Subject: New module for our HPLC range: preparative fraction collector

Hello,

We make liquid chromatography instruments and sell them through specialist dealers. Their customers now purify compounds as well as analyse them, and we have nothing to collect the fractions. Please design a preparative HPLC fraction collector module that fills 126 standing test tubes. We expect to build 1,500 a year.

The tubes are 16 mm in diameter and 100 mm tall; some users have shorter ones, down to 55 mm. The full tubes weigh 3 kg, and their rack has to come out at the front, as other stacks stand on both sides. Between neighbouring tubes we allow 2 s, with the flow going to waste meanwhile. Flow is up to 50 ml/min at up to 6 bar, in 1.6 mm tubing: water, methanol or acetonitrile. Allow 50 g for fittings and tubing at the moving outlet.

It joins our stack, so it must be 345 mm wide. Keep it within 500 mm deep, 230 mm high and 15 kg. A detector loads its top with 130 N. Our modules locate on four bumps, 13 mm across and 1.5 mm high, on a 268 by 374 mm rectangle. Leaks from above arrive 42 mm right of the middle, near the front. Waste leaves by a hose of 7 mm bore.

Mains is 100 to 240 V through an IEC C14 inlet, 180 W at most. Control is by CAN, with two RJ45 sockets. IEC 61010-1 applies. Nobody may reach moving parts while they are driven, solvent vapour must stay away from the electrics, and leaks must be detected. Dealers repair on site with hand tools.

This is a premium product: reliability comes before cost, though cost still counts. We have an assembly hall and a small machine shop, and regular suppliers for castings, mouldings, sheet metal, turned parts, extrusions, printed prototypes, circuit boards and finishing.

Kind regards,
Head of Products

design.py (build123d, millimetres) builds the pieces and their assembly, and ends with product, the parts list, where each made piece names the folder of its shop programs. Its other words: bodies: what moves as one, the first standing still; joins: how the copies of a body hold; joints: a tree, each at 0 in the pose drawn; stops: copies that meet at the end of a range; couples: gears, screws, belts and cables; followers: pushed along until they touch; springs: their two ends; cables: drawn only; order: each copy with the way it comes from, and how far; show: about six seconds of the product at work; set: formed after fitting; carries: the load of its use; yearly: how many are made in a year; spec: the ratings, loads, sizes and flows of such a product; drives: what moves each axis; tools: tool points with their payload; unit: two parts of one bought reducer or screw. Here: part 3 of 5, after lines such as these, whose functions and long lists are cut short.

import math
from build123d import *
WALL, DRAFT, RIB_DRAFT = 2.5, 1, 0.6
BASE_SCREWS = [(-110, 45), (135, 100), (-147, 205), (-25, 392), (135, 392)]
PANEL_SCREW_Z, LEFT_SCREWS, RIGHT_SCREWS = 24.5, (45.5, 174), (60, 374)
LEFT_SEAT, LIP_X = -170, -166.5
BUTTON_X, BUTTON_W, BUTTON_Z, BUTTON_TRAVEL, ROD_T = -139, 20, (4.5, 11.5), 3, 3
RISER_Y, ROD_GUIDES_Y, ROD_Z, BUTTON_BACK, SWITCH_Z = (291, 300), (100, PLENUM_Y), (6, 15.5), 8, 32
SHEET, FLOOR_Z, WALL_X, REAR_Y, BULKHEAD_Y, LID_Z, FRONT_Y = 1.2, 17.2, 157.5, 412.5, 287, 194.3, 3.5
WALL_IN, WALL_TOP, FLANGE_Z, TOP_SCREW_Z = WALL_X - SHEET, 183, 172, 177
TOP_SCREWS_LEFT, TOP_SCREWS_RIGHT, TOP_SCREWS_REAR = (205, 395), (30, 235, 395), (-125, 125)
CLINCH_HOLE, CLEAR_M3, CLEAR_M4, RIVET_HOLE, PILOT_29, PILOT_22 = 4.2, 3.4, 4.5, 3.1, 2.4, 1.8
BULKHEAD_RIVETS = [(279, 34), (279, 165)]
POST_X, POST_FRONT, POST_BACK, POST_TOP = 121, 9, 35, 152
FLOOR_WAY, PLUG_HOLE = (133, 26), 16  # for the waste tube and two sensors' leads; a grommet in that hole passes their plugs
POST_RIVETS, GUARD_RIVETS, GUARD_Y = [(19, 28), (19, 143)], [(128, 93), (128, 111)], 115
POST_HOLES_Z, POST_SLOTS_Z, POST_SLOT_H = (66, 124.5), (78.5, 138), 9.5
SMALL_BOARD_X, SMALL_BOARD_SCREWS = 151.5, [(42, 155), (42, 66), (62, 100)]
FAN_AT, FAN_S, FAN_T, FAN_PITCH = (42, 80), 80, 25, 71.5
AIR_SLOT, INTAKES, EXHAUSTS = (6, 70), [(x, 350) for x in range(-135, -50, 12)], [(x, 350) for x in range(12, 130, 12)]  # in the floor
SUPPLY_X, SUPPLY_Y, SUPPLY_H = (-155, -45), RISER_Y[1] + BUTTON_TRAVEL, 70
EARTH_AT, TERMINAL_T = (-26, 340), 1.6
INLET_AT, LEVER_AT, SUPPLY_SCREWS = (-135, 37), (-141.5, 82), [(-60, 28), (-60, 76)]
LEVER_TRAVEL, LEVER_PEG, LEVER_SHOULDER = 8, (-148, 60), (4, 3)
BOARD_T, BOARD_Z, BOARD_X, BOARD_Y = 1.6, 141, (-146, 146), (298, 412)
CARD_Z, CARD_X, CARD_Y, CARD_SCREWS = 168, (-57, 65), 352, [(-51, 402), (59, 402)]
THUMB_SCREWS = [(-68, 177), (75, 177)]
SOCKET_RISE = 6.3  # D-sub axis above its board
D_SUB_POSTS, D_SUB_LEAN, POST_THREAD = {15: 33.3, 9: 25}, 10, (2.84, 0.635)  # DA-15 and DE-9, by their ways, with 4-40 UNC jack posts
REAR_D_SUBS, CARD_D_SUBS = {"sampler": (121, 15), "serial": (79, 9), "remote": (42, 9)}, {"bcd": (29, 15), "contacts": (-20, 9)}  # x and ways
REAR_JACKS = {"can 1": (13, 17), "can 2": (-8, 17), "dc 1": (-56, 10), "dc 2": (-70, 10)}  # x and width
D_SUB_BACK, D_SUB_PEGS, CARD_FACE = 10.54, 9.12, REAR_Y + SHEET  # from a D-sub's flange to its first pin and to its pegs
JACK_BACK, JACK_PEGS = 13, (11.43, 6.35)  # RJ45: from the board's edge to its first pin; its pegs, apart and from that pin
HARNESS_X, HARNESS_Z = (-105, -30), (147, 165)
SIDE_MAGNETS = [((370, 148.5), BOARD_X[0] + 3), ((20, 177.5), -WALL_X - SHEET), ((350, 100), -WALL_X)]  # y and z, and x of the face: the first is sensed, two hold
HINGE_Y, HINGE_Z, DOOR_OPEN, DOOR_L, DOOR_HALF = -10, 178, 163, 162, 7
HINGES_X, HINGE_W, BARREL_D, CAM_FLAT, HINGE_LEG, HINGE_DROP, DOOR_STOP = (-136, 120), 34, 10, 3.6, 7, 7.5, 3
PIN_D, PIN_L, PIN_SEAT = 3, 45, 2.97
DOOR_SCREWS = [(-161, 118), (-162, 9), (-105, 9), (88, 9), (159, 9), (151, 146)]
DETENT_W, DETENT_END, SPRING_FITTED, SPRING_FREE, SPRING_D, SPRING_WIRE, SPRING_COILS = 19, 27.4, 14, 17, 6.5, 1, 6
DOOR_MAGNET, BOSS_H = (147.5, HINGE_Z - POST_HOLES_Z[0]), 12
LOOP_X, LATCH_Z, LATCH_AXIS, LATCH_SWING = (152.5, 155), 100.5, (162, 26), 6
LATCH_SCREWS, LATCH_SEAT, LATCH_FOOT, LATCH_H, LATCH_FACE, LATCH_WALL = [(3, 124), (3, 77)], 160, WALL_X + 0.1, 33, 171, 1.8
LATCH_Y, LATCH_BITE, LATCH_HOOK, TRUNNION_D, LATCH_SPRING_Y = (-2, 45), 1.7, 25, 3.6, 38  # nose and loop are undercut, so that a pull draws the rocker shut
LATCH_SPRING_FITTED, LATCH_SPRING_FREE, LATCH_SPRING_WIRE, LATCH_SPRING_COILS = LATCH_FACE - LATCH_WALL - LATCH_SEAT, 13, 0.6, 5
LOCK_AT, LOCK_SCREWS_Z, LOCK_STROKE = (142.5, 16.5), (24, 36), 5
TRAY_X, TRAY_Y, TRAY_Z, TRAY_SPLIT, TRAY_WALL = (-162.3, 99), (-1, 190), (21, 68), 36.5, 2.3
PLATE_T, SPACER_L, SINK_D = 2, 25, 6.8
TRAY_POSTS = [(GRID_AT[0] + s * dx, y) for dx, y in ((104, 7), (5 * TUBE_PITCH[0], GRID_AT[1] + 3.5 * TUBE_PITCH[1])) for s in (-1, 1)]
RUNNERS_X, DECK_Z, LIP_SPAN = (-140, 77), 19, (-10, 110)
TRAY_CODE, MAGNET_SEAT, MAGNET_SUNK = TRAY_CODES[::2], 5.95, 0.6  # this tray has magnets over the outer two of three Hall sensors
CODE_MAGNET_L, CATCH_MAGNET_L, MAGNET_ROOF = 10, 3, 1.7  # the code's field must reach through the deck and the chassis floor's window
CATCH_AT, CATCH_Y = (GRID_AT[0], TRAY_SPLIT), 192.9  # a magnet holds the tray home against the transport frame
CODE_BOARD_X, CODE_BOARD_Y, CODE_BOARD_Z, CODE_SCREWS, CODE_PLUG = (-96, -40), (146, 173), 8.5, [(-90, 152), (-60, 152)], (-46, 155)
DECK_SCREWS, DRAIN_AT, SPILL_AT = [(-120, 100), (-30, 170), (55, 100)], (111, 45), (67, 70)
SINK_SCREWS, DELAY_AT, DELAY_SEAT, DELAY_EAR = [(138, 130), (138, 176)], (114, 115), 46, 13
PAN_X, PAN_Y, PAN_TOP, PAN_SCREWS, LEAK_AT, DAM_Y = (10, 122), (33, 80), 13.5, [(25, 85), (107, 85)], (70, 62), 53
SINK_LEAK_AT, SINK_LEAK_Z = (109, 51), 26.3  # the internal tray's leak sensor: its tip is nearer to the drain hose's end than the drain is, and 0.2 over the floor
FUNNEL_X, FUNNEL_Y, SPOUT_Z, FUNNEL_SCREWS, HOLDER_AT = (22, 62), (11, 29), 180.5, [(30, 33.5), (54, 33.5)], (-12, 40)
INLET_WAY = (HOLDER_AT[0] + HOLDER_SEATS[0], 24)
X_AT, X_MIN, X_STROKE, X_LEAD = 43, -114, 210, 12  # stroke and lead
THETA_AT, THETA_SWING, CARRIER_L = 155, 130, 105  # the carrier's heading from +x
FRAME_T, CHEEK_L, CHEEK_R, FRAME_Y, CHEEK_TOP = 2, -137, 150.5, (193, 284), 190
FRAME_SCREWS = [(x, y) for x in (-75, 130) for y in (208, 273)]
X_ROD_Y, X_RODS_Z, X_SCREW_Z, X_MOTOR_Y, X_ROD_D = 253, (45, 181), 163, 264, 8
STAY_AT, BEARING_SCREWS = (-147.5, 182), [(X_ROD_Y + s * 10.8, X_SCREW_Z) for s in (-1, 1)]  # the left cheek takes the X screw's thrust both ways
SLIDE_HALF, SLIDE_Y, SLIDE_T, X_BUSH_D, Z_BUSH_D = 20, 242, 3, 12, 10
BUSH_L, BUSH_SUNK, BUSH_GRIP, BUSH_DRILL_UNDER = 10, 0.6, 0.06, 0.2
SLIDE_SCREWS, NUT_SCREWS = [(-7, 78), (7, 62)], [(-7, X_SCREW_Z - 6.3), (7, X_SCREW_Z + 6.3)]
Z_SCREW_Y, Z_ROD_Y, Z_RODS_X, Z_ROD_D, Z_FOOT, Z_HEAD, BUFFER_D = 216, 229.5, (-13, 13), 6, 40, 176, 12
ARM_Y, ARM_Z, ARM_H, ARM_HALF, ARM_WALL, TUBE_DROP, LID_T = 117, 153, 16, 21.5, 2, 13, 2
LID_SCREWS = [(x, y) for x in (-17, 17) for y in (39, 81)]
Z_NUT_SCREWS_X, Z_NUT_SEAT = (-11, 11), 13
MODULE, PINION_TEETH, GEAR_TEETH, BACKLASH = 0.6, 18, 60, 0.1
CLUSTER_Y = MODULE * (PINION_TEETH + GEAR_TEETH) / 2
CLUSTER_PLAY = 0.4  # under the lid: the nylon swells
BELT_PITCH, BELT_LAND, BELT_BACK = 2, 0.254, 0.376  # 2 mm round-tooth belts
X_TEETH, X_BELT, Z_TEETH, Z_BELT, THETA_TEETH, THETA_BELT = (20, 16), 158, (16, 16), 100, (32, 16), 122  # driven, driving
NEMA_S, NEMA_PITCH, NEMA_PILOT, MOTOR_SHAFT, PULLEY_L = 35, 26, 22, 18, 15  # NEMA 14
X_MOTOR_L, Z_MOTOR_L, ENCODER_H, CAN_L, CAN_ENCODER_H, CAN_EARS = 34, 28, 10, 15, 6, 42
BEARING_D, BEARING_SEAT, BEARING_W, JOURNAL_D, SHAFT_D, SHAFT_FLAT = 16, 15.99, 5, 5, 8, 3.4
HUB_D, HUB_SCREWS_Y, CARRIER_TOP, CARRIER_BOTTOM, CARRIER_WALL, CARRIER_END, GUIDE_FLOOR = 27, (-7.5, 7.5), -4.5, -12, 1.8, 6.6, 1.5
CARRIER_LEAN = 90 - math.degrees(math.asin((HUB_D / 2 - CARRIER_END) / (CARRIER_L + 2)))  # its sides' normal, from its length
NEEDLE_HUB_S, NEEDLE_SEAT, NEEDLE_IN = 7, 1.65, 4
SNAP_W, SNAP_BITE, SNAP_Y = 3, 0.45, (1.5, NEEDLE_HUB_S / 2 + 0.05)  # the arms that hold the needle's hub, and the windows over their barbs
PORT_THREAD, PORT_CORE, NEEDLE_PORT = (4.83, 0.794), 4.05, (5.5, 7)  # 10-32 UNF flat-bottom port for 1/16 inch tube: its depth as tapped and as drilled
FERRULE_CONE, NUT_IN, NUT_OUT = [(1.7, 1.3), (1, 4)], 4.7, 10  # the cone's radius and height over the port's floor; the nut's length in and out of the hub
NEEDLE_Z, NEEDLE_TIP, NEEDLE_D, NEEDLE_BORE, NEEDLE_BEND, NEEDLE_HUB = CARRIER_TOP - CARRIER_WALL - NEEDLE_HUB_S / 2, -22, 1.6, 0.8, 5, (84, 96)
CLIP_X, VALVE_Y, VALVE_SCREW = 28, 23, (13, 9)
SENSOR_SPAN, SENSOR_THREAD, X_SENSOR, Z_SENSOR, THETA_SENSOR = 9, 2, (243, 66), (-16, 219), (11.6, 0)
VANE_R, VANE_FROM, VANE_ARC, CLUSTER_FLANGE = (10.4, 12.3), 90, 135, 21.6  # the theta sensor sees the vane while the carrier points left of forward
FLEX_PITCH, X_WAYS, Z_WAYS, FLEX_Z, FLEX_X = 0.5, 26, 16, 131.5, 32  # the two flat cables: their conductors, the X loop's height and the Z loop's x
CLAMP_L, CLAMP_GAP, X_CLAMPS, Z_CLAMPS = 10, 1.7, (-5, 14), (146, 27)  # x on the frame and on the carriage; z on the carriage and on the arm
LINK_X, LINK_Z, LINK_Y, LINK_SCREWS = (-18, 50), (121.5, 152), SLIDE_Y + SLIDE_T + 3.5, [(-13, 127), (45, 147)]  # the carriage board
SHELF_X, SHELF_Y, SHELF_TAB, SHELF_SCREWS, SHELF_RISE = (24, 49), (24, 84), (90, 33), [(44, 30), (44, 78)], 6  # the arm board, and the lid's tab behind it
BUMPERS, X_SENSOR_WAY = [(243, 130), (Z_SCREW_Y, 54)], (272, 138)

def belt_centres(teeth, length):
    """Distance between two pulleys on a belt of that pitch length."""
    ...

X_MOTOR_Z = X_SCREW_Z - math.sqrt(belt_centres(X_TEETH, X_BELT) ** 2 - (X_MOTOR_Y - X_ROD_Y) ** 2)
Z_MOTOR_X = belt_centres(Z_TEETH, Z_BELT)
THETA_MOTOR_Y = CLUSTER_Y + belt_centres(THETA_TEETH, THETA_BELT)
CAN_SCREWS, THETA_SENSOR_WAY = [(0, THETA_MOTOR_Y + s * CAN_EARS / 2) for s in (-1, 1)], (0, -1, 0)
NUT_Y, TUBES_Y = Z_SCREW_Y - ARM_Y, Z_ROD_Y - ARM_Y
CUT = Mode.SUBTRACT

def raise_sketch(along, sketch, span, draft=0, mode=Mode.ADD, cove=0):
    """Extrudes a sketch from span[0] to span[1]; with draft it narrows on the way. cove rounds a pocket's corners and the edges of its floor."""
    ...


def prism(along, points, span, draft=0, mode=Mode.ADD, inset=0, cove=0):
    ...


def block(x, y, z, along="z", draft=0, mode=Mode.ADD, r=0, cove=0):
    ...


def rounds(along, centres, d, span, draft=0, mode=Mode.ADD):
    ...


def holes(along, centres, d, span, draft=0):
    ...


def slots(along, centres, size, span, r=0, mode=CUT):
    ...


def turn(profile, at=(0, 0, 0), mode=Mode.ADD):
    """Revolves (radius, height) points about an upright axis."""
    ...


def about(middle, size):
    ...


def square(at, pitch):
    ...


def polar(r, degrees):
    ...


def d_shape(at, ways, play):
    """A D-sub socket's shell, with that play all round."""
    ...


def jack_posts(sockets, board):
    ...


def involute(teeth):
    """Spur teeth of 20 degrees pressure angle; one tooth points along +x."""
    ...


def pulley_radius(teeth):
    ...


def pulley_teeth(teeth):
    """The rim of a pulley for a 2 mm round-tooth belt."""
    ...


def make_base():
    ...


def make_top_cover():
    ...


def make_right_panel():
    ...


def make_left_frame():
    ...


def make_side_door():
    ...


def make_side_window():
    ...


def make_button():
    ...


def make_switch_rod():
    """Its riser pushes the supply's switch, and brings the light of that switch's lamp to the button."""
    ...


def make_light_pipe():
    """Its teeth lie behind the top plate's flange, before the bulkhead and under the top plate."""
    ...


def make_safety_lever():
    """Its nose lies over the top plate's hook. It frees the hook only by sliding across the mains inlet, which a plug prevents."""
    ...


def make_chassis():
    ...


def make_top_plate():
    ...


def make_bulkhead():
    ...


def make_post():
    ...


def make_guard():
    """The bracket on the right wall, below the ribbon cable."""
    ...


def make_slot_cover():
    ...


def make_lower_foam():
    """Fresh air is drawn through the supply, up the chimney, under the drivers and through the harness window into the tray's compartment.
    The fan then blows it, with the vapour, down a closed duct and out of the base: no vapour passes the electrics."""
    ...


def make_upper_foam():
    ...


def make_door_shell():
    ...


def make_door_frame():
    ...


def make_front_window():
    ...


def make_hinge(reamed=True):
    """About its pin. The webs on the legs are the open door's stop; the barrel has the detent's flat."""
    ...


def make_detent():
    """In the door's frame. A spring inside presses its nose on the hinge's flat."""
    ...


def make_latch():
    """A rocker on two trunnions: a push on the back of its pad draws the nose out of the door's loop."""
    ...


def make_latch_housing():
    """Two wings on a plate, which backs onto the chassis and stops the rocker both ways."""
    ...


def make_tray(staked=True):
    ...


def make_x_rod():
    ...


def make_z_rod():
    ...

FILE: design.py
def make_cluster():
    """Pinion and belt pulley in one."""
    with BuildPart() as cluster:
        raise_sketch("z", involute(PINION_TEETH), (3.7, 9.2))
        rounds("z", [(0, 0)], CLUSTER_FLANGE, (9.2, 10.2))
        raise_sketch("z", pulley_teeth(THETA_TEETH[0]), (10.2, 15.3))
        turn([(3.4, 11.2), (7.4, 11.2), (7.6, 15.3), (3.2, 15.3)], mode=CUT)
        rounds("z", [(0, 0)], 6.4, (15.3, ARM_H - CLUSTER_PLAY))
        holes("z", [(0, 0)], PIN_D + 0.1, (3, ARM_H))
    return cluster.part


def carrier_plan(inset):
    tip, r0, r1 = CARRIER_L + 2, HUB_D / 2, CARRIER_END
    (u0, v0), (u1, v1) = polar(r0 - inset, CARRIER_LEAN), polar(r1 - inset, CARRIER_LEAN)
    with BuildSketch() as shape:
        with BuildLine():
            ThreePointArc((u0, v0), (inset - r0, 0), (u0, -v0))
            Line((u0, -v0), (tip + u1, -v1))
            ThreePointArc((tip + u1, -v1), (tip + r1 - inset, 0), (tip + u1, v1))
            Line((tip + u1, v1), (u0, v0))
        make_face()
    return shape.sketch

def make_carrier():
    """Along +x from the theta axis, open below; the needle's hub clicks in between two arms at its tip, whose 45 degree ledges let it be pulled out."""
    under, side, ledge = CARRIER_TOP - CARRIER_WALL, SNAP_Y[1], NEEDLE_Z - NEEDLE_HUB_S / 2
    bosses, hub = [(0, y) for y in HUB_SCREWS_Y], sum(NEEDLE_HUB) / 2
    with BuildPart() as carrier:
        raise_sketch("z", carrier_plan(0), (CARRIER_BOTTOM, CARRIER_TOP), DRAFT)
        raise_sketch("z", carrier_plan(CARRIER_WALL), (CARRIER_BOTTOM, under), DRAFT, CUT, CARRIER_WALL / 2)
        rounds("z", bosses, 6.2, (under, CARRIER_BOTTOM), DRAFT)
        holes("z", bosses, 3.2, (CARRIER_BOTTOM, CARRIER_TOP))
        holes("z", [(0, 0)], SHAFT_D + 0.1, (under, CARRIER_TOP))
        rounds("z", [(CLIP_X, 5)], 5, (under, CARRIER_BOTTOM), DRAFT)
        holes("z", [(CLIP_X, 5)], PILOT_22, (CARRIER_BOTTOM, under))
        for x, gap in ((NEEDLE_HUB[0] - 0.9, PORT_THREAD[0] + 0.4), (NEEDLE_HUB[1] + 0.9, NEEDLE_D + 0.3)):
            block(about(x, 1.5), (-6.6, 6.6), (under, CARRIER_BOTTOM), draft=RIB_DRAFT)
            block(about(x, 3), about(0, gap), (CARRIER_BOTTOM, NEEDLE_Z + gap / 2), draft=RIB_DRAFT, mode=CUT)
        for s in (-1, 1):
            stem = [(0, under), (0.95, under), (0.85, ledge - 2.4), (0.2, ledge - 2.4), (0, ledge - 1.9)]
            barb = [(0, ledge - 1.9), (-SNAP_BITE, ledge - 0.8), (-SNAP_BITE, ledge - SNAP_BITE), (0, ledge)]
            for profile, width in ((stem, SNAP_W), (barb, SNAP_W - 0.8)):
                prism("x", [(s * (side + y), z) for y, z in profile], about(hub, width))
            block(about(hub, SNAP_W + 1), [s * y for y in SNAP_Y], (under, CARRIER_TOP), mode=CUT)
    return carrier.part


def make_tube_guide():
    """Turns the outlet tube from the hollow shaft into the carrier."""
    with BuildPart() as guide:
        rounds("z", [(0, 0)], HUB_D - 0.5, (CARRIER_BOTTOM, CARRIER_BOTTOM - 7), DRAFT)
        holes("z", [(0, 0)], HUB_D - 4, (CARRIER_BOTTOM - 7, CARRIER_BOTTOM - GUIDE_FLOOR), DRAFT)
        holes("z", [(0, 0)], 7, (CARRIER_BOTTOM - GUIDE_FLOOR, CARRIER_BOTTOM))
        block((0, HUB_D), (-1.3, 1.3), (CARRIER_BOTTOM - 7, CARRIER_BOTTOM), draft=DRAFT, mode=CUT)
        holes("z", [(0, y) for y in HUB_SCREWS_Y], 3.2, (CARRIER_BOTTOM - GUIDE_FLOOR, CARRIER_BOTTOM))
    return guide.part


def make_tube_clip():
    with BuildPart() as clip:
        block((-5, 5), (-4, 9), (0, -2), r=2)
        block((-5, 5), (-4, -1.5), (-2, -5), draft=DRAFT)
        holes("z", [(0, 5)], 2.4, (0, -2))
    return clip.part


def make_needle_hub():
    """Square, so that the bent needle can't swivel and a spanner holds it. The ferrule seals on the port's flat floor."""
    length, (tapped, floor), thread, core, seat, bore = NEEDLE_HUB[1] - NEEDLE_HUB[0], NEEDLE_PORT, PORT_THREAD[0] / 2, PORT_CORE / 2, NEEDLE_SEAT / 2, NEEDLE_BORE / 2
    with BuildPart() as hub:
        block(about(0, NEEDLE_HUB_S), about(0, NEEDLE_HUB_S), (0, length))
        turn([(0, 0), (0, length), (seat, length), (seat, length - NEEDLE_IN), (bore, length - NEEDLE_IN - 0.6 * (seat - bore)), (bore, floor), (core, floor), (core, tapped), (thread, tapped), (thread, 0)], mode=CUT)
    return hub.part


def make_needle():
    with BuildPart() as needle:
        with BuildLine(Plane.XZ):
            FilletPolyline((NEEDLE_HUB[1] - NEEDLE_IN, NEEDLE_Z), (CARRIER_L, NEEDLE_Z), (CARRIER_L, NEEDLE_TIP), radius=NEEDLE_BEND)
        with BuildSketch(Plane(origin=(NEEDLE_HUB[1] - NEEDLE_IN, 0, NEEDLE_Z), z_dir=(1, 0, 0))):
            Circle(NEEDLE_D / 2)
            Circle(NEEDLE_BORE / 2, mode=CUT)
        sweep()
    return needle.part


# ---- Circuit boards, each on z = 0
def peg_holes(sockets, flange):
    holes("z", [(x, flange - D_SUB_PEGS) for x, _ in jack_posts(sockets, 0)], 3.2, (0, BOARD_T))


def make_main_board():
    with BuildPart() as board:
        block(BOARD_X, BOARD_Y, (0, BOARD_T), r=2)
        peg_holes(REAR_D_SUBS, REAR_Y)
        holes("z", [(x, BOARD_Y[1] - JACK_BACK + JACK_PEGS[1]) for name in ("can 1", "can 2") for x in about(REAR_JACKS[name][0], JACK_PEGS[0])], 3.2, (0, BOARD_T))
    return board.part


def make_interface_board():
    with BuildPart() as board:
        block(CARD_X, (CARD_Y, BOARD_Y[1]), (0, BOARD_T), r=2)
        holes("z", CARD_SCREWS, 3.2, (0, BOARD_T))
        peg_holes(CARD_D_SUBS, CARD_FACE)
    return board.part


def small_board_outline():
    """Its x is the product's -y, its y the product's z; two tabs pass through the post."""
    front, tabs = -POST_FRONT - SHEET - 0.2, [about(z, POST_SLOT_H - 0.5) for z in POST_SLOTS_Z]
    return [(-68, 60), (front, 60), *(p for z0, z1 in tabs for p in ((front, z0, 0.5), (front + 3.5, z0), (front + 3.5, z1), (front, z1, 0.5))), (front, POST_TOP - 2), (-POST_BACK, POST_TOP - 2, 1), (-POST_BACK, 162), (-68, 162)]


def make_sensor_board():
    with BuildPart() as board:
        prism("z", small_board_outline(), (0, BOARD_T))
        holes("z", [(-y, z) for y, z in SMALL_BOARD_SCREWS], 3.2, (0, BOARD_T))
    return board.part


def plain_board(x, y, screws):
    with BuildPart() as board:
        block(x, y, (0, BOARD_T), r=1.5)
        holes("z", screws, 3.2, (0, BOARD_T))
    return board.part


def make_carriage_board():
    """Its x is the carriage's -x, its y the product's z."""
    return plain_board([-x for x in LINK_X], LINK_Z, [(-x, z) for x, z in LINK_SCREWS])


def make_arm_board():
    return plain_board(SHELF_X, SHELF_Y, SHELF_SCREWS)


def make_tray_board():
    return plain_board(CODE_BOARD_X, CODE_BOARD_Y, CODE_SCREWS)


# ---- Standard parts
def turned_part(profile):
    with BuildPart() as part:
        turn(profile)
    return part.part


def make_button_screw(d, length):
    head, high, key = {3: (5.7, 1.65, 2), 4: (7.6, 2.2, 2.5)}[d]
    with BuildPart() as screw:
        turn([(0, -length), (0.38 * d, -length), (d / 2, 0.12 * d - length), (d / 2, 0), (head / 2, 0), (head / 2, 0.2 * high), (0.38 * head, 0.7 * high), (0.22 * head, high), (0, high)])
        prism("z", [polar(key / math.sqrt(3), 60 * k) for k in range(6)], (high, 0.4 * high), mode=CUT)
    return screw.part


def make_tapping_screw(d, length):
    head, high = {2.2: (4.2, 1.83), 2.9: (5.5, 2.41)}[d]
    with BuildPart() as screw:
        turn([(0, -length), (0.1 * d, -length), (d / 2, 0.8 * d - length), (d / 2, 0), (head / 2, 0), (head / 2, 0.58 * high), (0.33 * head, high), (0, high)])
        for size in ((d, 0.2 * d), (0.2 * d, d)):
            slots("z", [(0, 0)], size, (high, 0.4 * high))
    return screw.part


def make_countersunk_screw():
    with BuildPart() as screw:
        turn([(0, -6), (1.14, -6), (1.5, -5.64), (1.5, -1.86), (3.36, 0), (0, 0)])
        prism("z", [polar(2 / math.sqrt(3), 60 * k) for k in range(6)], (0, -1.1), mode=CUT)
    return screw.part


def make_cap_screw():
    with BuildPart() as screw:
        turn([(0, -4), (0.76, -4), (1, -3.76), (1, 0), (1.9, 0), (1.9, 2), (0, 2)])
        prism("z", [polar(1.5 / math.sqrt(3), 60 * k) for k in range(6)], (2, 1), mode=CUT)
    return screw.part


def make_stud():
    return turned_part([(0, 0), (2, 0), (2, 9.52), (1.55, 10), (0, 10)])


def make_grooved_pin():
    with BuildPart() as pin:
        add(make_pin(PIN_D, PIN_L, 0.3))
        for a in (0, 120, 240):
            prism("z", [polar(PIN_D / 2 - 0.3, a), polar(PIN_D / 2 + 0.2, a - 9), polar(PIN_D / 2 + 0.2, a + 9)], about(PIN_L / 2, PIN_L / 3), mode=CUT)
    return pin.part


def make_lock_nut():
    with BuildPart() as nut:
        prism("z", [polar(7 / math.sqrt(3), 60 * k) for k in range(6)], (0, 3.2))
        rounds("z", [(0, 0)], 6.6, (3.2, 5), 15)
        holes("z", [(0, 0)], 4, (0, 5))
    return nut.part


def make_ring_terminal():
    with BuildPart() as terminal:
        rounds("z", [(0, 0)], 8, (0, TERMINAL_T))
        prism("z", [(0, -4), (4, -4), (7.5, -1.6), (7.5, 1.6), (4, 4), (0, 4)], (0, TERMINAL_T))
        rounds("x", [(0, 2.1)], 4.2, (7, 14))
        holes("x", [(0, 2.1)], 2.6, (7.6, 14))
        holes("z", [(0, 0)], 4.3, (0, TERMINAL_T))
    return terminal.part


def make_edge_trim():
    """As it lies round the bulkhead's window."""
    grown = lambda span, by: (span[0] - by, span[1] + by)
    sheet = (BULKHEAD_Y, BULKHEAD_Y + SHEET)
    with BuildPart() as trim:
        block(HARNESS_X, sheet, HARNESS_Z, "y", r=4)
        for face, s in zip(sheet, (-1, 1)):
            block(grown(HARNESS_X, 1.5), (face, face + s * 1.5), grown(HARNESS_Z, 1.5), "y", r=5.5)
        block(grown(HARNESS_X, -1.5), grown(sheet, 2), grown(HARNESS_Z, -1.5), "y", mode=CUT, r=2.5)
    return trim.part


def make_flex_clamp(ways):
    width = (ways + 1) * FLEX_PITCH
    with BuildPart() as clamp:
        block(about(0, CLAMP_L), about(0, width + 3.5), (0, 2 * CLAMP_GAP), r=1)
        block(about(0, CLAMP_L), about(0, width + 0.5), about(CLAMP_GAP, 1.2), mode=CUT)
    return clamp.part


def make_jack_post():
    with BuildPart() as post:
        prism("z", [polar(4.75 / math.sqrt(3), 60 * k) for k in range(6)], (0, 4.8))
        rounds("z", [(0, 0)], POST_THREAD[0], (0, -5))
        holes("z", [(0, 0)], POST_THREAD[0], (4.8, 1))
    return post.part


def make_shoulder_screw():
    d, length = LEVER_SHOULDER
    with BuildPart() as screw:
        turn([(0, -length - 6), (1.5, -length - 6), (1.5, -length), (d / 2, -length), (d / 2, 0), (3.5, 0), (3.5, 2.6), (3.1, 3), (0, 3)])
        prism("z", [polar(2 / math.sqrt(3), 60 * k) for k in range(6)], (3, 1), mode=CUT)
    return screw.part


def make_set_screw():
    with BuildPart() as screw:
        turn([(0, -4), (1.15, -4), (1.5, -3.64), (1.5, 0), (0, 0)])
        prism("z", [polar(1.5 / math.sqrt(3), 60 * k) for k in range(6)], (0, -1.5), mode=CUT)
    return screw.part


def make_grommet(hole, panel):
    r = hole / 2
    return turned_part([(r - 1.5, -panel - 1.5), (r + 1.5, -panel - 1.5), (r + 1.5, -panel), (r, -panel), (r, 0), (r + 1.5, 0), (r + 1.5, 1.5), (r - 1.5, 1.5)])


def make_thumb_screw():
    with BuildPart() as screw:
        turn([(0, -6), (1.5, -6), (1.5, 0), (4, 0), (4, 5.5), (3.5, 6), (0, 6)])
        holes("z", [polar(4.2, 30 * k) for k in range(12)], 1, (1.5, 6))
    return screw.part


def make_ring(bore, outside, length):
    return turned_part([(bore / 2, 0), (outside / 2, 0), (outside / 2, length), (bore / 2, length)])


def make_pin(d, length, edge):
    return turned_part([(0, 0), (d / 2 - edge, 0), (d / 2, edge), (d / 2, length - edge), (d / 2 - edge, length), (0, length)])


def make_clinch_nut():
    return turned_part([(1.5, -0.9), (CLINCH_HOLE / 2, -0.9), (CLINCH_HOLE / 2, 0), (3.15, 0), (3.15, 1.5), (1.5, 1.5)])


def make_rivet():
    grip = 2 * SHEET
    return turned_part([(0, -grip - 1.8), (1.8, -grip - 1.2), (2.63, -grip), (1.5, -grip), (1.5, 0), (2.63, 0), (1.8, 1.2), (0, 1.8)])


def make_insert():
    return turned_part([(1.5, 0), (2, 0), (2, -4), (1.5, -4)])


def make_bumper():
    return turned_part([(0, 0), (5, 0), (4.2, -3), (0, -3)])


def make_e_clip(groove, outside, thickness):
    with BuildPart() as clip:
        rounds("z", [(0, 0)], outside, (0, thickness))
        holes("z", [(0, 0)], groove, (0, thickness))
        prism("z", [(0, -0.4 * groove), (outside, -0.6 * groove), (outside, 0.6 * groove), (0, 0.4 * groove)], (0, thickness), mode=CUT)
    return clip.part


def make_spacer():
    with BuildPart() as spacer:
        prism("z", [polar(5.5 / math.sqrt(3), 60 * k) for k in range(6)], (0, SPACER_L))
        rounds("z", [(0, 0)], 3, (0, -6))
        holes("z", [(0, 0)], 3, (SPACER_L, SPACER_L - 7))
    return spacer.part


def make_inner_ring(bore):
    return make_ring(bore, bore + 2.6, BEARING_W)


def make_outer_ring(bore):
    """With its flange on z = 0, and sunk shields."""
    r, gap = BEARING_D / 2, bore / 2 + 1.35
    return turned_part([(gap, 0.3), (r - 1, 0.3), (r - 1, 0), (r + 1, 0), (r + 1, 1), (r, 1), (r, BEARING_W), (r - 1, BEARING_W), (r - 1, BEARING_W - 0.3), (gap, BEARING_W - 0.3)])


def make_spring():
    return make_ring(SPRING_D - 2 * SPRING_WIRE, SPRING_D, SPRING_FITTED)


def make_latch_spring():
    return make_ring(SPRING_D - 2 * LATCH_SPRING_WIRE, SPRING_D, LATCH_SPRING_FITTED)


# ---- Bought units
def make_stepper_case(length):
    with BuildPart() as case:
        block(about(0, NEMA_S), about(0, NEMA_S), (0, -length))
        chamfer(case.edges().filter_by(Axis.Z), 4)
        rounds("z", [(0, 0)], NEMA_PILOT, (0, 2))
        holes("z", [(0, 0)], JOURNAL_D + 0.1, (2, -length))
        holes("z", square((0, 0), NEMA_PITCH), 3, (0, -4))
    return case.part


def make_stepper_shaft(length):
    return turned_part([(0, -length), (JOURNAL_D / 2, -length), (JOURNAL_D / 2, MOTOR_SHAFT - 0.3), (JOURNAL_D / 2 - 0.3, MOTOR_SHAFT), (0, MOTOR_SHAFT)])


def make_encoder(height):
    with BuildPart() as encoder:
        rounds("z", [(0, 0)], 30, (0, height), 2)
        block((-8, 8), (0, 17.5), (0, height - 2))
    return encoder.part


def make_can_motor():
    with BuildPart() as motor:
        rounds("z", [(0, 0)], 35, (0, CAN_L))
        slots("z", [(0, 0)], (7, CAN_EARS + 8), (0, 0.8), 3.4, Mode.ADD)
        rounds("z", [(0, 0)], 12.8, (0, -1.2))
        slots("z", [(0, y) for y in about(0, CAN_EARS)], (3.2, 4.4), (0, 0.8), 1.5)
        holes("z", [(0, 0)], 3.1, (-1.2, 14))
    return motor.part


def make_can_rotor():
    with BuildPart() as rotor:
        rounds("z", [(0, 0)], 3, (-2, 14))
        raise_sketch("z", pulley_teeth(THETA_TEETH[1]), (-8, -2.7))
        rounds("z", [(0, 0)], 12.4, (-2.7, -2))  # this flange keeps the belt down, the cluster's keeps it up
    return rotor.part


def make_pulley(teeth):
    with BuildPart() as pulley:
        rounds("z", [(0, 0)], 13, (0, 6))
        raise_sketch("z", pulley_teeth(teeth), (7, PULLEY_L - 1))
        for z in (6, PULLEY_L - 1):
            rounds("z", [(0, 0)], 2 * pulley_radius(teeth) + 3.3, (z, z + 1))
        holes("z", [(0, 0)], JOURNAL_D + 0.01, (0, PULLEY_L))
        holes("x", [(0, 3)], 3, (0, 7))
    return pulley.part


def make_belt(teeth, length, width):
    """The driven pulley at the origin, the motor's on +x. Teeth are drawn on the free runs only"""
    span, (r0, r1) = belt_centres(teeth, length), (pulley_radius(n) for n in teeth)
    lean = math.degrees(math.acos((r0 - r1) / span))
    with BuildSketch() as loop:
        for grow, mode in ((BELT_LAND + BELT_BACK, Mode.ADD), (0, CUT)):
            (u0, v0), (u1, v1) = polar(r0 + grow, lean), polar(r1 + grow, lean)
            with BuildLine():
                ThreePointArc((u0, v0), (-r0 - grow, 0), (u0, -v0))
                Line((u0, -v0), (span + u1, -v1))
                ThreePointArc((span + u1, -v1), (span + r1 + grow, 0), (span + u1, v1))
                Line((span + u1, v1), (u0, v0))
            make_face(mode=mode)
        du, dv = polar(1, lean - 90)
        with Locations(*[(u0 + k * du, s * (v0 + k * dv)) for k in range(6, int(span) - 4, BELT_PITCH) for s in (-1, 1)]):
            Circle(0.55)
    with BuildPart() as belt:
        raise_sketch("z", loop.sketch, about(0, width))
    return belt.part


def make_lead_screw(start, end, pitch):
    """8 mm, between the bearings' inner faces at start and end. The rolled thread is drawn as rings"""
    r, groove, low = JOURNAL_D / 2, end + BEARING_W, start - BEARING_W - PULLEY_L
    crests = [start + 3 + k * pitch for k in range(int((end - start - 6) / pitch))]
    thread = [p for z in crests for p in ((4, z), (4 - pitch / 3, z + pitch / 3), (4, z + 2 * pitch / 3))]
    return turned_part([(0, low), (r - 0.3, low), (r, low + 0.3), (r, start), (4, start), *thread, (4, end), (r, end), (r, groove), (2, groove), (2, groove + 0.75), (r, groove + 0.75), (r, groove + 2), (0, groove + 2)])


def make_x_nut():
    back = SLIDE_Y + SLIDE_T
    with BuildPart() as nut:
        block((-12, 12), (back, 2 * X_ROD_Y - back), about(X_SCREW_Z, 18), "x", r=1)
        holes("x", [(X_ROD_Y, X_SCREW_Z)], 8.1, (-12, 12))
        holes("y", NUT_SCREWS, 3, (back, back + 8))
    return nut.part


def make_z_nut():
    with BuildPart() as nut:
        slots("z", [(0, 0)], (29, 11), (0, 3), 4, Mode.ADD)
        rounds("z", [(0, 0)], 12, (3, -Z_NUT_SEAT - 2))
        holes("z", [(0, 0)], 8.1, (3, -Z_NUT_SEAT - 2))
        holes("z", [(x, 0) for x in Z_NUT_SCREWS_X], 3.2, (0, 3))
    return nut.part


VALVE_HEAD, VALVE_Z, PORTS_X, PORT_D, PORT_DEEP = (-21, -3), 10, (-16.5, -7.5), 6.35, 5  # 1/4-28 ports


def make_valve():
    """In the lid's frame, standing on it."""
    front = VALVE_Y - 9
    with BuildPart() as valve:
        block(VALVE_HEAD, about(VALVE_Y, 18), (0, 18), "x", r=2)
        rounds("x", [(VALVE_Y, 9)], 17.6, (VALVE_HEAD[1], 23))
        block(about(VALVE_SCREW[0], 9), (VALVE_SCREW[1] - 3.5, VALVE_Y), (0, 1.5))
        holes("z", [VALVE_SCREW], 3.2, (0, 1.5))
        holes("y", [(x, VALVE_Z) for x in PORTS_X], PORT_D, (front, front + PORT_DEEP))
        holes("x", [(VALVE_Y + 2, VALVE_Z)], PORT_D, (VALVE_HEAD[0], VALVE_HEAD[0] + PORT_DEEP))
    return valve.part


def make_fitting(thread, head, length):
    return turned_part([(0.8, -PORT_DEEP), (thread / 2, -PORT_DEEP), (thread / 2, 2), (head / 2, 2), (head / 2, length - 0.5), (head / 2 - 0.5, length), (0.8, length)])


def make_ferrule():
    """On the port's floor, as the nut has closed it on the tube."""
    return turned_part([(0.77, 0), (1.95, 0), (1.95, FERRULE_CONE[0][1]), *FERRULE_CONE, (0.77, FERRULE_CONE[1][1])])


def make_needle_nut():
    """Its cone drives the ferrule home, with a turn of thread to spare."""
    r, ((r0, h0), (r1, h1)), floor = PORT_THREAD[0] / 2, FERRULE_CONE, -NEEDLE_PORT[1]
    cone = lambda z: (r0 + (r1 - r0) * (z - floor - h0) / (h1 - h0), z)
    with BuildPart() as nut:
        turn([cone(-NUT_IN), (r, -NUT_IN), (r, 3), (3.2, 3), (3.2, NUT_OUT - 0.5), (2.7, NUT_OUT), (0.85, NUT_OUT), (0.85, floor + h1 + 0.3), cone(floor + h1 + 0.3)])
        holes("z", [polar(3.4, 30 * k) for k in range(12)], 0.9, (3, NUT_OUT))
    return nut.part


def make_d_sub(ways):
    """A right-angle socket: its flange's face on z = 0, its board below y = -SOCKET_RISE."""
    posts = [(x, 0) for x in about(0, D_SUB_POSTS[ways])]
    with BuildPart() as socket:
        block(about(0, D_SUB_POSTS[ways] + 5.8), about(0, 2 * SOCKET_RISE), (0, -3))
        block(about(0, D_SUB_POSTS[ways] + 5.8), (-SOCKET_RISE, 2.5 - SOCKET_RISE), (-3, -12.4))
        block(about(0, D_SUB_POSTS[ways] - 6), (-SOCKET_RISE, 4), (-3, -12.4))
        slots("z", posts, (5.8, 8), (-3, -5.5), mode=Mode.ADD)
        prism("z", d_shape((0, 0), ways, 0), (0, 6))
        holes("z", [((k - (ways - 1) / 2) * 2.77 / 2, 1.42 * (-1) ** k) for k in range(ways)], 1.1, (6, 2))
        holes("z", posts, POST_THREAD[0], (0, -5.5))
        rounds("y", [(x, -D_SUB_PEGS) for x, _ in posts], 3.1, (-SOCKET_RISE, -SOCKET_RISE - 3))
    return socket.part


def make_can_socket():
    """A right-angle RJ45 socket, standing on its board; the origin lies between its pegs."""
    with BuildPart() as socket:
        block(about(0, 15.5), (-9.5, 8.3), (0, 13))
        block(about(0, 11.8), (-4, 9), (3.5, 10.5), mode=CUT)
        block(about(0, 6.4), (-4, 9), (1.5, 4), mode=CUT)
        rounds("z", [(x, 0) for x in about(0, JACK_PEGS[0])], 3.1, (0, -3))
    return socket.part


def make_air_sensor():
    with BuildPart() as sensor:
        block(about(0, 6), about(0, 3), (0, 1.5))
        rounds("z", [(0, 0)], 2.4, (0, 8))
    return sensor.part


def make_reflective_sensor():
    with BuildPart() as sensor:
        block((-3, 3), (-2.4, 2.4), (0, 4))
        block((0, SENSOR_SPAN + 3), (-2.4, 2.4), (0, 1.5), r=1)
        holes("z", [(SENSOR_SPAN, 0)], SENSOR_THREAD + 0.3, (0, 1.5))
    return sensor.part


def make_supply():
    top = FLOOR_Z + SUPPLY_H
    with BuildPart() as supply:
        block(SUPPLY_X, (SUPPLY_Y, REAR_Y), (FLOOR_Z, top), "y", r=2)
        fillet(supply.edges().group_by(Axis.Y)[-1], 1.5)
        block(about(INLET_AT[0], 17), (REAR_Y, REAR_Y - 16), about(INLET_AT[1], 24.5), "y", mode=CUT, r=3)  # IEC 60320 C14
        slots("y", [(INLET_AT[0] + dx, INLET_AT[1] + dz) for dx, dz in ((2, -7), (2, 7), (-2, 0))], (4, 2), (REAR_Y - 16, REAR_Y - 3), mode=Mode.ADD)
        holes("y", [LEVER_AT, *SUPPLY_SCREWS], 3, (REAR_Y, REAR_Y - 7))
        block(about(BUTTON_X, 4.2), (SUPPLY_Y, SUPPLY_Y + 8 + BUTTON_TRAVEL), about(SWITCH_Z, 4.2), mode=CUT)
        block((SUPPLY_X[0] + 12, SUPPLY_X[1] - 2), (SUPPLY_Y + 12, REAR_Y - 18), (FLOOR_Z + 2, top - 5), mode=CUT)  # air passes from its floor to its side
        slots("z", INTAKES, (4, AIR_SLOT[1] - 2), (FLOOR_Z, FLOOR_Z + 2))
        slots("x", [(y, FLOOR_Z + 40) for y in range(325, 392, 8)], (4, 40), (SUPPLY_X[1], SUPPLY_X[1] - 2))
    return supply.part


def make_supply_switch():
    with BuildPart() as plunger:
        block(about(BUTTON_X, 4), (RISER_Y[1], SUPPLY_Y + 8), about(SWITCH_Z, 4))
    return plunger.part


def make_fan_frame():
    with BuildPart() as frame:
        block(about(0, FAN_S), about(0, FAN_S), (0, FAN_T), r=4)
        holes("z", [(0, 0)], FAN_S - 3, (0, FAN_T))
        rounds("z", [(0, 0)], 30, (FAN_T - 3, FAN_T))
        for size in ((FAN_S - 1, 3), (3, FAN_S - 1)):
            slots("z", [(0, 0)], size, (FAN_T - 3, FAN_T), mode=Mode.ADD)
        rounds("z", [(0, 0)], 10, (6, FAN_T - 3))
        holes("z", square((0, 0), FAN_PITCH), 4, (0, FAN_T))
    return frame.part


def make_fan_rotor():
    with BuildPart() as rotor:
        rounds("z", [(0, 0)], 30, (3, FAN_T - 4))
        with PolarLocations(25, 7), Locations(Location((0, 0, 12), (50, 0, 0))):
            Box(24, 19, 1)
        holes("z", [(0, 0)], 10.1, (6, FAN_T))
    return rotor.part


def make_lock_coil():
    face = POST_FRONT + SHEET
    with BuildPart() as coil:
        block(about(LOCK_AT[0], 11), (face, face + 13), (20, 41))
        turn([(0, 27), (2.1, 27), (2.1, 30 + LOCK_STROKE), (1.55, 30 + LOCK_STROKE), (1.55, 41), (0, 41)], (*LOCK_AT, 0), CUT)
        holes("y", [(LOCK_AT[0], z) for z in LOCK_SCREWS_Z], 3, (face, face + 4.5))
    return coil.part


def make_lock_bolt():
    return turned_part([(0, 27), (2, 27), (2, 30), (1.5, 30), (1.5, 45), (1, 45.5), (0, 45.5)])


def make_delay_sensor():
    """With the tubes taken out, the needle seats in its cone just above the end of Z."""
    with BuildPart() as sensor:
        turn([(0.6, -8), (3.6, -8), (3.95, -7), (3.95, 0), (7, 0), (7, 12), (4, 12), (4, 23), (7, 23), (7, 28), (4, 28), (0.6, 25.6)])
        block(about(0, 7), (-DELAY_EAR - 3.5, -5), (0, 2), r=2)
        holes("z", [(0, -DELAY_EAR)], 3.2, (0, 2))
        holes("z", [polar(7.2, 20 * k) for k in range(18)], 1, (23, 28))
    return sensor.part


def make_leak_sensor():
    with BuildPart() as sensor:
        block((-3.5, 14), (-3.5, 3.5), (0, 2), r=1)
        rounds("z", [(10, 0)], 3, (0, -4.5))
        holes("z", [(0, 0)], 2.4, (0, 2))
    return sensor.part


# ---- Places
UP, DOWN, RIGHT, LEFT, BACK, FRONT = (0, 0, 1), (0, 0, -1), (1, 0, 0), (-1, 0, 0), (0, 1, 0), (0, -1, 0)
HERE = Location()
DOOR = Location((0, HINGE_Y, HINGE_Z), (270 - DOOR_OPEN, 0, 0))
CARRIAGE = Location((X_AT, 0, 0))
ARM = CARRIAGE * Location((0, ARM_Y, ARM_Z))
LID = ARM * Location((0, 0, ARM_H + LID_T))
CARRIER = ARM * Location((0, 0, 0), (0, 0, THETA_AT))
CLUSTER = ARM * Location((0, CLUSTER_Y, 0), (0, 0, 270 + ((90 - THETA_AT) * GEAR_TEETH + 180) / PINION_TEETH))


def on(way, level, centres, frame=HERE, heading=None):
    """Places on the plane across "way" at that level, with their z along "way"."""
    k = [abs(c) for c in way].index(1)
    return [frame * Plane(origin=(*c[:k], level, *c[k:]), x_dir=heading, z_dir=way).location for c in centres]


def point(frame, *xyz):
    return [round(c, 3) for c in (frame * Location(xyz)).position]


def axis_of(place, local=UP):
    return [round(b - a, 3) for a, b in zip(point(place, 0, 0, 0), point(place, *local))]


def at_height(values, z):
    return [(v, z) for v in values]


X_LINE, Z_LINE, X_MOTOR_AT, Z_MOTOR_AT = [(X_ROD_Y, X_SCREW_Z)], [(0, Z_SCREW_Y)], (X_MOTOR_Y, X_MOTOR_Z), (Z_MOTOR_X, Z_SCREW_Y)
X_OUT, X_END, Z_OUT, Z_END = CHEEK_L - FRAME_T - 1, CHEEK_R + FRAME_T + 1, Z_FOOT - FRAME_T - 1, Z_HEAD + FRAME_T + 1  # the bearings' outer faces
X_MOTOR, Z_MOTOR = on(LEFT, CHEEK_L, [X_MOTOR_AT], heading=BACK)[0], on(DOWN, Z_FOOT, [Z_MOTOR_AT], CARRIAGE, RIGHT)[0]
THETA_MOTOR, FAN = LID * Location((0, THETA_MOTOR_Y, 0)), on(BACK, BULKHEAD_Y + SHEET, [FAN_AT], heading=RIGHT)[0]
BELT_OUT = PULLEY_L - 4.5
X_BEARINGS = on(RIGHT, X_OUT, X_LINE) + on(LEFT, X_END, X_LINE)
Z_BEARINGS = on(UP, Z_OUT, Z_LINE, CARRIAGE) + on(DOWN, Z_END, Z_LINE, CARRIAGE)
THETA_BEARINGS = on(UP, -1, [(0, 0)], ARM) + on(DOWN, 1, [(0, 0)], LID)
X_RODS, Z_RODS, Z_TUBES = [(X_ROD_Y, z) for z in X_RODS_Z], [(x, Z_ROD_Y) for x in Z_RODS_X], [(x, TUBES_Y) for x in Z_RODS_X]
SENSORS = on(LEFT, CHEEK_L - FRAME_T, [X_SENSOR], heading=UP) + on(UP, Z_HEAD + FRAME_T, [Z_SENSOR], CARRIAGE, FRONT) + on(UP, 0, [THETA_SENSOR], LID, THETA_SENSOR_WAY)
VALVE_FITTINGS = on(FRONT, VALVE_Y - 9, at_height(PORTS_X, VALVE_Z), LID) + on(LEFT, VALVE_HEAD[0], [(VALVE_Y + 2, VALVE_Z)], LID)
SPRINGS = on(BACK, CAM_FLAT + 2, at_height(HINGES_X, -1), DOOR)
LATCH_SPRING = on(RIGHT, LATCH_SEAT, [(LATCH_SPRING_Y, LATCH_Z)])[0]
EARTH = on(UP, FLOOR_Z, [EARTH_AT], heading=FRONT)[0]
LINK_FACE, SHELF_FACE = LINK_Y + BOARD_T, ARM_H + SHELF_RISE + BOARD_T
D_SUBS = [(ways, board, on(BACK, face, [(x, level + BOARD_T + SOCKET_RISE)], heading=LEFT)[0])
          for sockets, board, face, level in ((REAR_D_SUBS, "Main board-1", REAR_Y, BOARD_Z), (CARD_D_SUBS, "Interface board-1", CARD_FACE, CARD_Z)) for x, ways in sockets.values()]
NEEDLE_AT = [(0, NEEDLE_Z)]
PLATE_SEAT = TRAY_Z[1] - SPACER_L - PLATE_T
PULLEYS = on(LEFT, X_OUT, X_LINE + [X_MOTOR_AT], heading=FRONT) + on(DOWN, Z_OUT, [Z_MOTOR_AT] + Z_LINE, CARRIAGE, FRONT)

# The machine screws and set screws of the transport go in with thread-locking fluid, which is not drawn
SMALL = {  # name: (what is bought, places)
    "Chassis nut": ("CLINCH M3", on(DOWN, FLOOR_Z - SHEET, DECK_SCREWS + FRAME_SCREWS) + on(RIGHT, LIP_X + SHEET, at_height(LEFT_SCREWS, PANEL_SCREW_Z)) + on(RIGHT, -WALL_IN, at_height(TOP_SCREWS_LEFT, TOP_SCREW_Z))
                    + on(LEFT, WALL_IN, at_height(RIGHT_SCREWS, PANEL_SCREW_Z) + at_height(TOP_SCREWS_RIGHT, TOP_SCREW_Z)) + on(FRONT, REAR_Y, at_height(TOP_SCREWS_REAR, TOP_SCREW_Z + 3) + THUMB_SCREWS)),
    "Card nut": ("CLINCH M3", on(DOWN, CARD_Z - SHEET, CARD_SCREWS)),
    "Standoff": ("STANDOFF M3x6", on(LEFT, WALL_X, SMALL_BOARD_SCREWS)),
    "Stay nut": ("CLINCH M3", on(BACK, BULKHEAD_Y + SHEET, [STAY_AT])),
    "Stay screw": ("ISO7380 M3x6", on(FRONT, BULKHEAD_Y - FRAME_T, [STAY_AT])),
    "Bearing screw": ("ISO7380 M3x4", on(LEFT, X_OUT, BEARING_SCREWS)),
    **{f"Socket {n}": (f"D-sub socket {n} ways, right-angle, with 4-40 nuts and board locks", [place for ways, _, place in D_SUBS if ways == n]) for n in D_SUB_POSTS},
    "CAN socket": ("RJ45 socket 8 ways, right-angle, with board locks", [Location((REAR_JACKS[jack][0], BOARD_Y[1] - JACK_BACK + JACK_PEGS[1], BOARD_Z + BOARD_T)) for jack in ("can 1", "can 2")]),
    "Jack post": ("D-sub jack post 4-40, 5 mm hexagon", on(BACK, REAR_Y + SHEET, jack_posts(REAR_D_SUBS, BOARD_Z)) + on(BACK, CARD_FACE + SHEET, jack_posts(CARD_D_SUBS, CARD_Z))),
    "Tray magnet": (f"MAGNET 6x{CATCH_MAGNET_L}", on(BACK, CATCH_Y - CATCH_MAGNET_L - MAGNET_SUNK, [CATCH_AT])),
    "Code magnet": (f"MAGNET 6x{CODE_MAGNET_L}", on(DOWN, TRAY_Z[0] + CODE_MAGNET_L + MAGNET_SUNK, TRAY_CODE)),
    "Tray board screw": ("TAPPING 2.9x6.5", on(UP, CODE_BOARD_Z + BOARD_T, CODE_SCREWS)),
    "Carriage board screw": ("TAPPING 2.9x6.5", on(BACK, LINK_FACE, LINK_SCREWS, CARRIAGE)),
    "Arm standoff": ("STANDOFF M3x6", on(UP, ARM_H, SHELF_SCREWS, ARM)),
    "Arm board screw": ("ISO7380 M3x6", on(UP, SHELF_FACE, SHELF_SCREWS, ARM)),
    "Rivet": ("RIVET 3x2.4", on(RIGHT, WALL_X, BULKHEAD_RIVETS + POST_RIVETS + GUARD_RIVETS) + on(LEFT, -WALL_X, BULKHEAD_RIVETS)),
    "Base screw": ("TAPPING 2.9x9.5", on(UP, FLOOR_Z, BASE_SCREWS)),
    "Pan screw": ("TAPPING 2.2x6.5", on(UP, PAN_TOP, PAN_SCREWS) + on(UP, 12, [LEAK_AT])),
    "Sink sensor screw": ("TAPPING 2.2x6.5", on(UP, SINK_LEAK_Z + 2, [SINK_LEAK_AT])),
    "Fan screw": ("ISO7380 M4x10", on(FRONT, BULKHEAD_Y, square(FAN_AT, FAN_PITCH))),
    "Lock screw": ("ISO7380 M3x5", on(FRONT, POST_FRONT, [(LOCK_AT[0], z) for z in LOCK_SCREWS_Z])),
    "Supply screw": ("ISO7380 M3x6", on(BACK, REAR_Y + SHEET, SUPPLY_SCREWS)),
    "Lever screw": ("shoulder screw 4 x 3, M3", on(BACK, REAR_Y + SHEET + LEVER_SHOULDER[1], [LEVER_AT])),
    "Card screw": ("ISO7380 M3x5", on(UP, CARD_Z + BOARD_T, CARD_SCREWS)),
    "Thumb screw": ("knurled thumb screw M3 x 6", on(BACK, REAR_Y + 2 * SHEET, THUMB_SCREWS)),
    "Board screw": ("ISO7380 M3x6", on(LEFT, SMALL_BOARD_X - BOARD_T, SMALL_BOARD_SCREWS)),
    "Deck screw": ("ISO7380 M3x6", on(UP, DECK_Z, DECK_SCREWS)),
    "Sink screw": ("TAPPING 2.9x9.5", on(UP, 30, SINK_SCREWS)),
    "Frame screw": ("ISO7380 M3x6", on(UP, FLOOR_Z + FRAME_T, FRAME_SCREWS)),
    "Top screw": ("ISO7380 M3x5", on(LEFT, -WALL_X - SHEET, at_height(TOP_SCREWS_LEFT, TOP_SCREW_Z)) + on(RIGHT, WALL_X + SHEET, at_height(TOP_SCREWS_RIGHT, TOP_SCREW_Z))
                  + on(BACK, REAR_Y + 2 * SHEET, at_height(TOP_SCREWS_REAR, TOP_SCREW_Z + 3))),
    "Funnel screw": ("TAPPING 2.2x6.5", on(UP, LID_Z + SHEET, [*FUNNEL_SCREWS, HOLDER_AT])),
    "Panel screw": ("ISO7380 M3x6", on(LEFT, LEFT_SEAT, at_height(LEFT_SCREWS, PANEL_SCREW_Z)) + on(RIGHT, WALL_X + WALL + 1, at_height(RIGHT_SCREWS, PANEL_SCREW_Z))),
    "Latch screw": ("TAPPING 2.2x9.5", on(LEFT, LATCH_FOOT, LATCH_SCREWS)),
    "Hinge screw": ("TAPPING 2.9x9.5", on(BACK, FRONT_Y + SHEET, [(u, HINGE_Z - HINGE_DROP) for x in HINGES_X for u in about(x, HINGE_W - HINGE_LEG)])),
    "Hinge pin": (f"centre-grooved pin ISO 8742, {PIN_D} x {PIN_L}", [p for x in HINGES_X for p in on(RIGHT, x - PIN_L / 2, [(HINGE_Y, HINGE_Z)])]),
    "Door screw": ("TAPPING 2.2x6.5", on(UP, DOOR_HALF - 1.6, DOOR_SCREWS, DOOR)),
    "Door magnet": ("MAGNET 6x3", on(UP, DOOR_HALF + BOSS_H - 3, [DOOR_MAGNET], DOOR)),
    "Side magnet": ("MAGNET 6x3", [on(RIGHT, face - 3, [at])[0] for at, face in SIDE_MAGNETS]),
    "Tray insert": ("INSERT M3x4", on(UP, PLATE_SEAT, TRAY_POSTS)),
    "Tray spacer": ("nickel-plated hexagon pillar M3, 25 long, male-female", on(UP, PLATE_SEAT + PLATE_T, TRAY_POSTS)),
    "Plate screw": ("ISO10642 M3x6", on(UP, TRAY_Z[1] + PLATE_T - 0.04, TRAY_POSTS)),
    "X rod screw": ("ISO7380 M4x8", on(LEFT, CHEEK_L - FRAME_T, X_RODS)),
    "X motor screw": ("ISO7380 M3x5", on(LEFT, CHEEK_L - FRAME_T, square(X_MOTOR_AT, NEMA_PITCH))),
    "X bush": ("sintered bronze bush 8 x 12 x 10", on(LEFT, BUSH_L + BUSH_SUNK - SLIDE_HALF, X_RODS, CARRIAGE) + on(RIGHT, SLIDE_HALF - BUSH_L - BUSH_SUNK, X_RODS, CARRIAGE)),
    "Bumper": ("FOOT 10x3", on(LEFT, CHEEK_L, BUMPERS[:1]) + on(RIGHT, CHEEK_R, BUMPERS[1:])),
    "Screw clip": ("DIN6799 4", on(RIGHT, X_END, X_LINE) + on(UP, Z_END, Z_LINE, CARRIAGE)),
    "Slide screw": ("TAPPING 2.9x9.5", on(FRONT, SLIDE_Y - FRAME_T, SLIDE_SCREWS, CARRIAGE)),
    "X nut screw": ("ISO7380 M3x12", on(FRONT, SLIDE_Y - FRAME_T, NUT_SCREWS, CARRIAGE)),
    "Z rod screw": ("ISO7380 M3x8", on(DOWN, Z_FOOT - FRAME_T, Z_RODS, CARRIAGE)),
    "Z motor screw": ("ISO7380 M3x5", on(DOWN, Z_FOOT - FRAME_T, square(Z_MOTOR_AT, NEMA_PITCH), CARRIAGE)),
    "Z bush": ("sintered bronze bush 6 x 10 x 10", on(UP, ARM_H - BUSH_L - BUSH_SUNK, Z_TUBES, ARM) + on(DOWN, BUSH_L + BUSH_SUNK - TUBE_DROP, Z_TUBES, ARM)),
    "Z nut screw": ("TAPPING 2.9x9.5", on(UP, Z_NUT_SEAT + 3, at_height(Z_NUT_SCREWS_X, NUT_Y), ARM)),
    "Lid screw": ("TAPPING 2.9x9.5", on(UP, 0, LID_SCREWS, LID)),
    "Lid nut": ("CLINCH M3", on(DOWN, ARM_H, [*CAN_SCREWS, VALVE_SCREW], ARM)),
    "Theta motor screw": ("ISO7380 M3x5", on(UP, 0.8, CAN_SCREWS, LID)),
    "Valve screw": ("ISO7380 M3x5", on(UP, 1.5, [VALVE_SCREW], LID)),
    "Sensor screw": ("ISO4762 M2x4", [p * Location((SENSOR_SPAN, 0, 1.5)) for p in SENSORS]),
    "Valve fitting": ("PEEK finger-tight fitting 1/4-28 for 1.6 mm tube", VALVE_FITTINGS),
    "Carrier screw": ("ISO7380 M3x12", on(DOWN, CARRIER_BOTTOM - GUIDE_FLOOR, [(0, y) for y in HUB_SCREWS_Y], CARRIER)),
    "Pulley screw": ("ISO4026 M3x4", [p * Location((JOURNAL_D / 2 + 4, 0, 3), (0, 90, 0)) for p in PULLEYS]),
    "Frame grommet": ("rubber grommet for a 16 mm hole in 2 mm sheet", on(RIGHT, CHEEK_L, [X_SENSOR_WAY])),
    "Floor grommet": ("rubber grommet for a 16 mm hole in 1.2 mm sheet", on(UP, FLOOR_Z, [FLOOR_WAY])),
    "Tube grommet": ("rubber grommet for a 10 mm hole in 1.2 mm sheet", on(UP, LID_Z + SHEET, [INLET_WAY])),
    "Flex clamp": ("self-adhesive nylon clamp for flat cable to 14 wide", on(FRONT, FRAME_Y[1] - FRAME_T, [(X_CLAMPS[0], FLEX_Z)], heading=RIGHT) + on(BACK, LINK_FACE, [(X_CLAMPS[1], FLEX_Z)], CARRIAGE, RIGHT)),
    "Loop clamp": ("self-adhesive nylon clamp for flat cable to 9 wide", on(FRONT, SLIDE_Y, [(FLEX_X, Z_CLAMPS[0])], CARRIAGE, UP) + on(BACK, SHELF_TAB[0], [(FLEX_X, Z_CLAMPS[1])], ARM, UP)),
    "Delay screw": ("TAPPING 2.9x9.5", on(UP, DELAY_SEAT + 2, [(DELAY_AT[0], DELAY_AT[1] - DELAY_EAR)])),
    "Earth stud": ("STUD M4x10", [EARTH * Location((0, 0, -SHEET))]),
    "Earth washer": ("toothed lock washer DIN 6798 A 4.3", [EARTH]),
    "Earth terminal": ("bare ring terminal 2.5 mm2, M4", [EARTH * Location((0, 0, 0.8))]),
    "Earth nut": ("ISO10511 M4", [EARTH * Location((0, 0, 0.8 + TERMINAL_T))]),
    "Clip screw": ("TAPPING 2.2x6.5", on(DOWN, CARRIER_BOTTOM - 2, [(CLIP_X, 5)], CARRIER)),
}


def places(name):
    return SMALL[name][1]


if __name__ == "__main__":
    m3 = {length: make_button_screw(3, length) for length in (4, 5, 6, 8, 12)}
    m4 = {length: make_button_screw(4, length) for length in (8, 10)}
    small_tapping, long_tapping, tapping = make_tapping_screw(2.2, 6.5), make_tapping_screw(2.2, 9.5), make_tapping_screw(2.9, 9.5)
    cap_screw, set_screw, short_tapping, jack_post = make_cap_screw(), make_set_screw(), make_tapping_screw(2.9, 6.5), make_jack_post()
    flat_screw, flex_clamp, loop_clamp, d_sub = make_countersunk_screw(), make_flex_clamp(X_WAYS), make_flex_clamp(Z_WAYS), {ways: make_d_sub(ways) for ways in D_SUB_POSTS}
    clinch, standoff, rivet, magnet, insert, spacer = make_clinch_nut(), make_ring(3, CLINCH_HOLE, 6), make_rivet(), make_pin(6, 3, 0.15), make_insert(), make_spacer()
    hinge, hinge_pin, detent, spring, thumb_screw = make_hinge(), make_grooved_pin(), make_detent(), make_spring(), make_thumb_screw()
    x_rod, z_rod, x_bush, z_bush = make_x_rod(), make_z_rod(), make_ring(X_ROD_D + 0.04, X_BUSH_D, BUSH_L), make_ring(Z_ROD_D + 0.04, Z_BUSH_D, BUSH_L)
    inner, outer, theta_inner, theta_outer = make_inner_ring(JOURNAL_D), make_outer_ring(JOURNAL_D), make_inner_ring(SHAFT_D), make_outer_ring(SHAFT_D)
    pulley, sensor, fitting, bumper, clip = make_pulley(16), make_reflective_sensor(), make_fitting(PORT_D, 8, 8), make_bumper(), make_e_clip(4, 9, 0.7)
    assembly = Compound(children=[
        HERE * make_base(),  # Base-1
        HERE * make_top_cover(),  # Top cover-1
        HERE * make_right_panel(),  # Right panel-1
        HERE * make_left_frame(),  # Left frame-1
        HERE * make_side_door(),  # Side door-1
        HERE * make_side_window(),  # Side window-1
        HERE * make_button(),  # Power button-1
        HERE * make_switch_rod(),  # Switch rod-1
        HERE * make_light_pipe(),  # Light pipe-1
        HERE * make_safety_lever(),  # Safety lever-1
        HERE * make_chassis(),  # Chassis-1
        HERE * make_top_plate(),  # Top plate-1
        HERE * make_bulkhead(),  # Bulkhead-1
        HERE * make_post(),  # Post-1
        HERE * make_guard(),  # Cable guard-1
        HERE * make_slot_cover(),  # Slot cover-1
        HERE * make_lower_foam(),  # Lower foam-1
        HERE * make_upper_foam(),  # Upper foam-1
        DOOR * make_door_shell(),  # Door shell-1
        DOOR * make_door_frame(),  # Door frame-1
        DOOR * make_front_window(),  # Front window-1
        *[Location((x, HINGE_Y, HINGE_Z)) * hinge for x in HINGES_X],  # Hinge
        *[DOOR * Location((x, 0, 0)) * detent for x in HINGES_X],  # Detent
        *[place * spring for place in SPRINGS],  # Detent spring
        HERE * make_latch(),  # Latch-1
        HERE * make_latch_housing(),  # Latch housing-1
        LATCH_SPRING * make_latch_spring(),  # Latch spring-1
        HERE * make_tray(),  # Tray-1
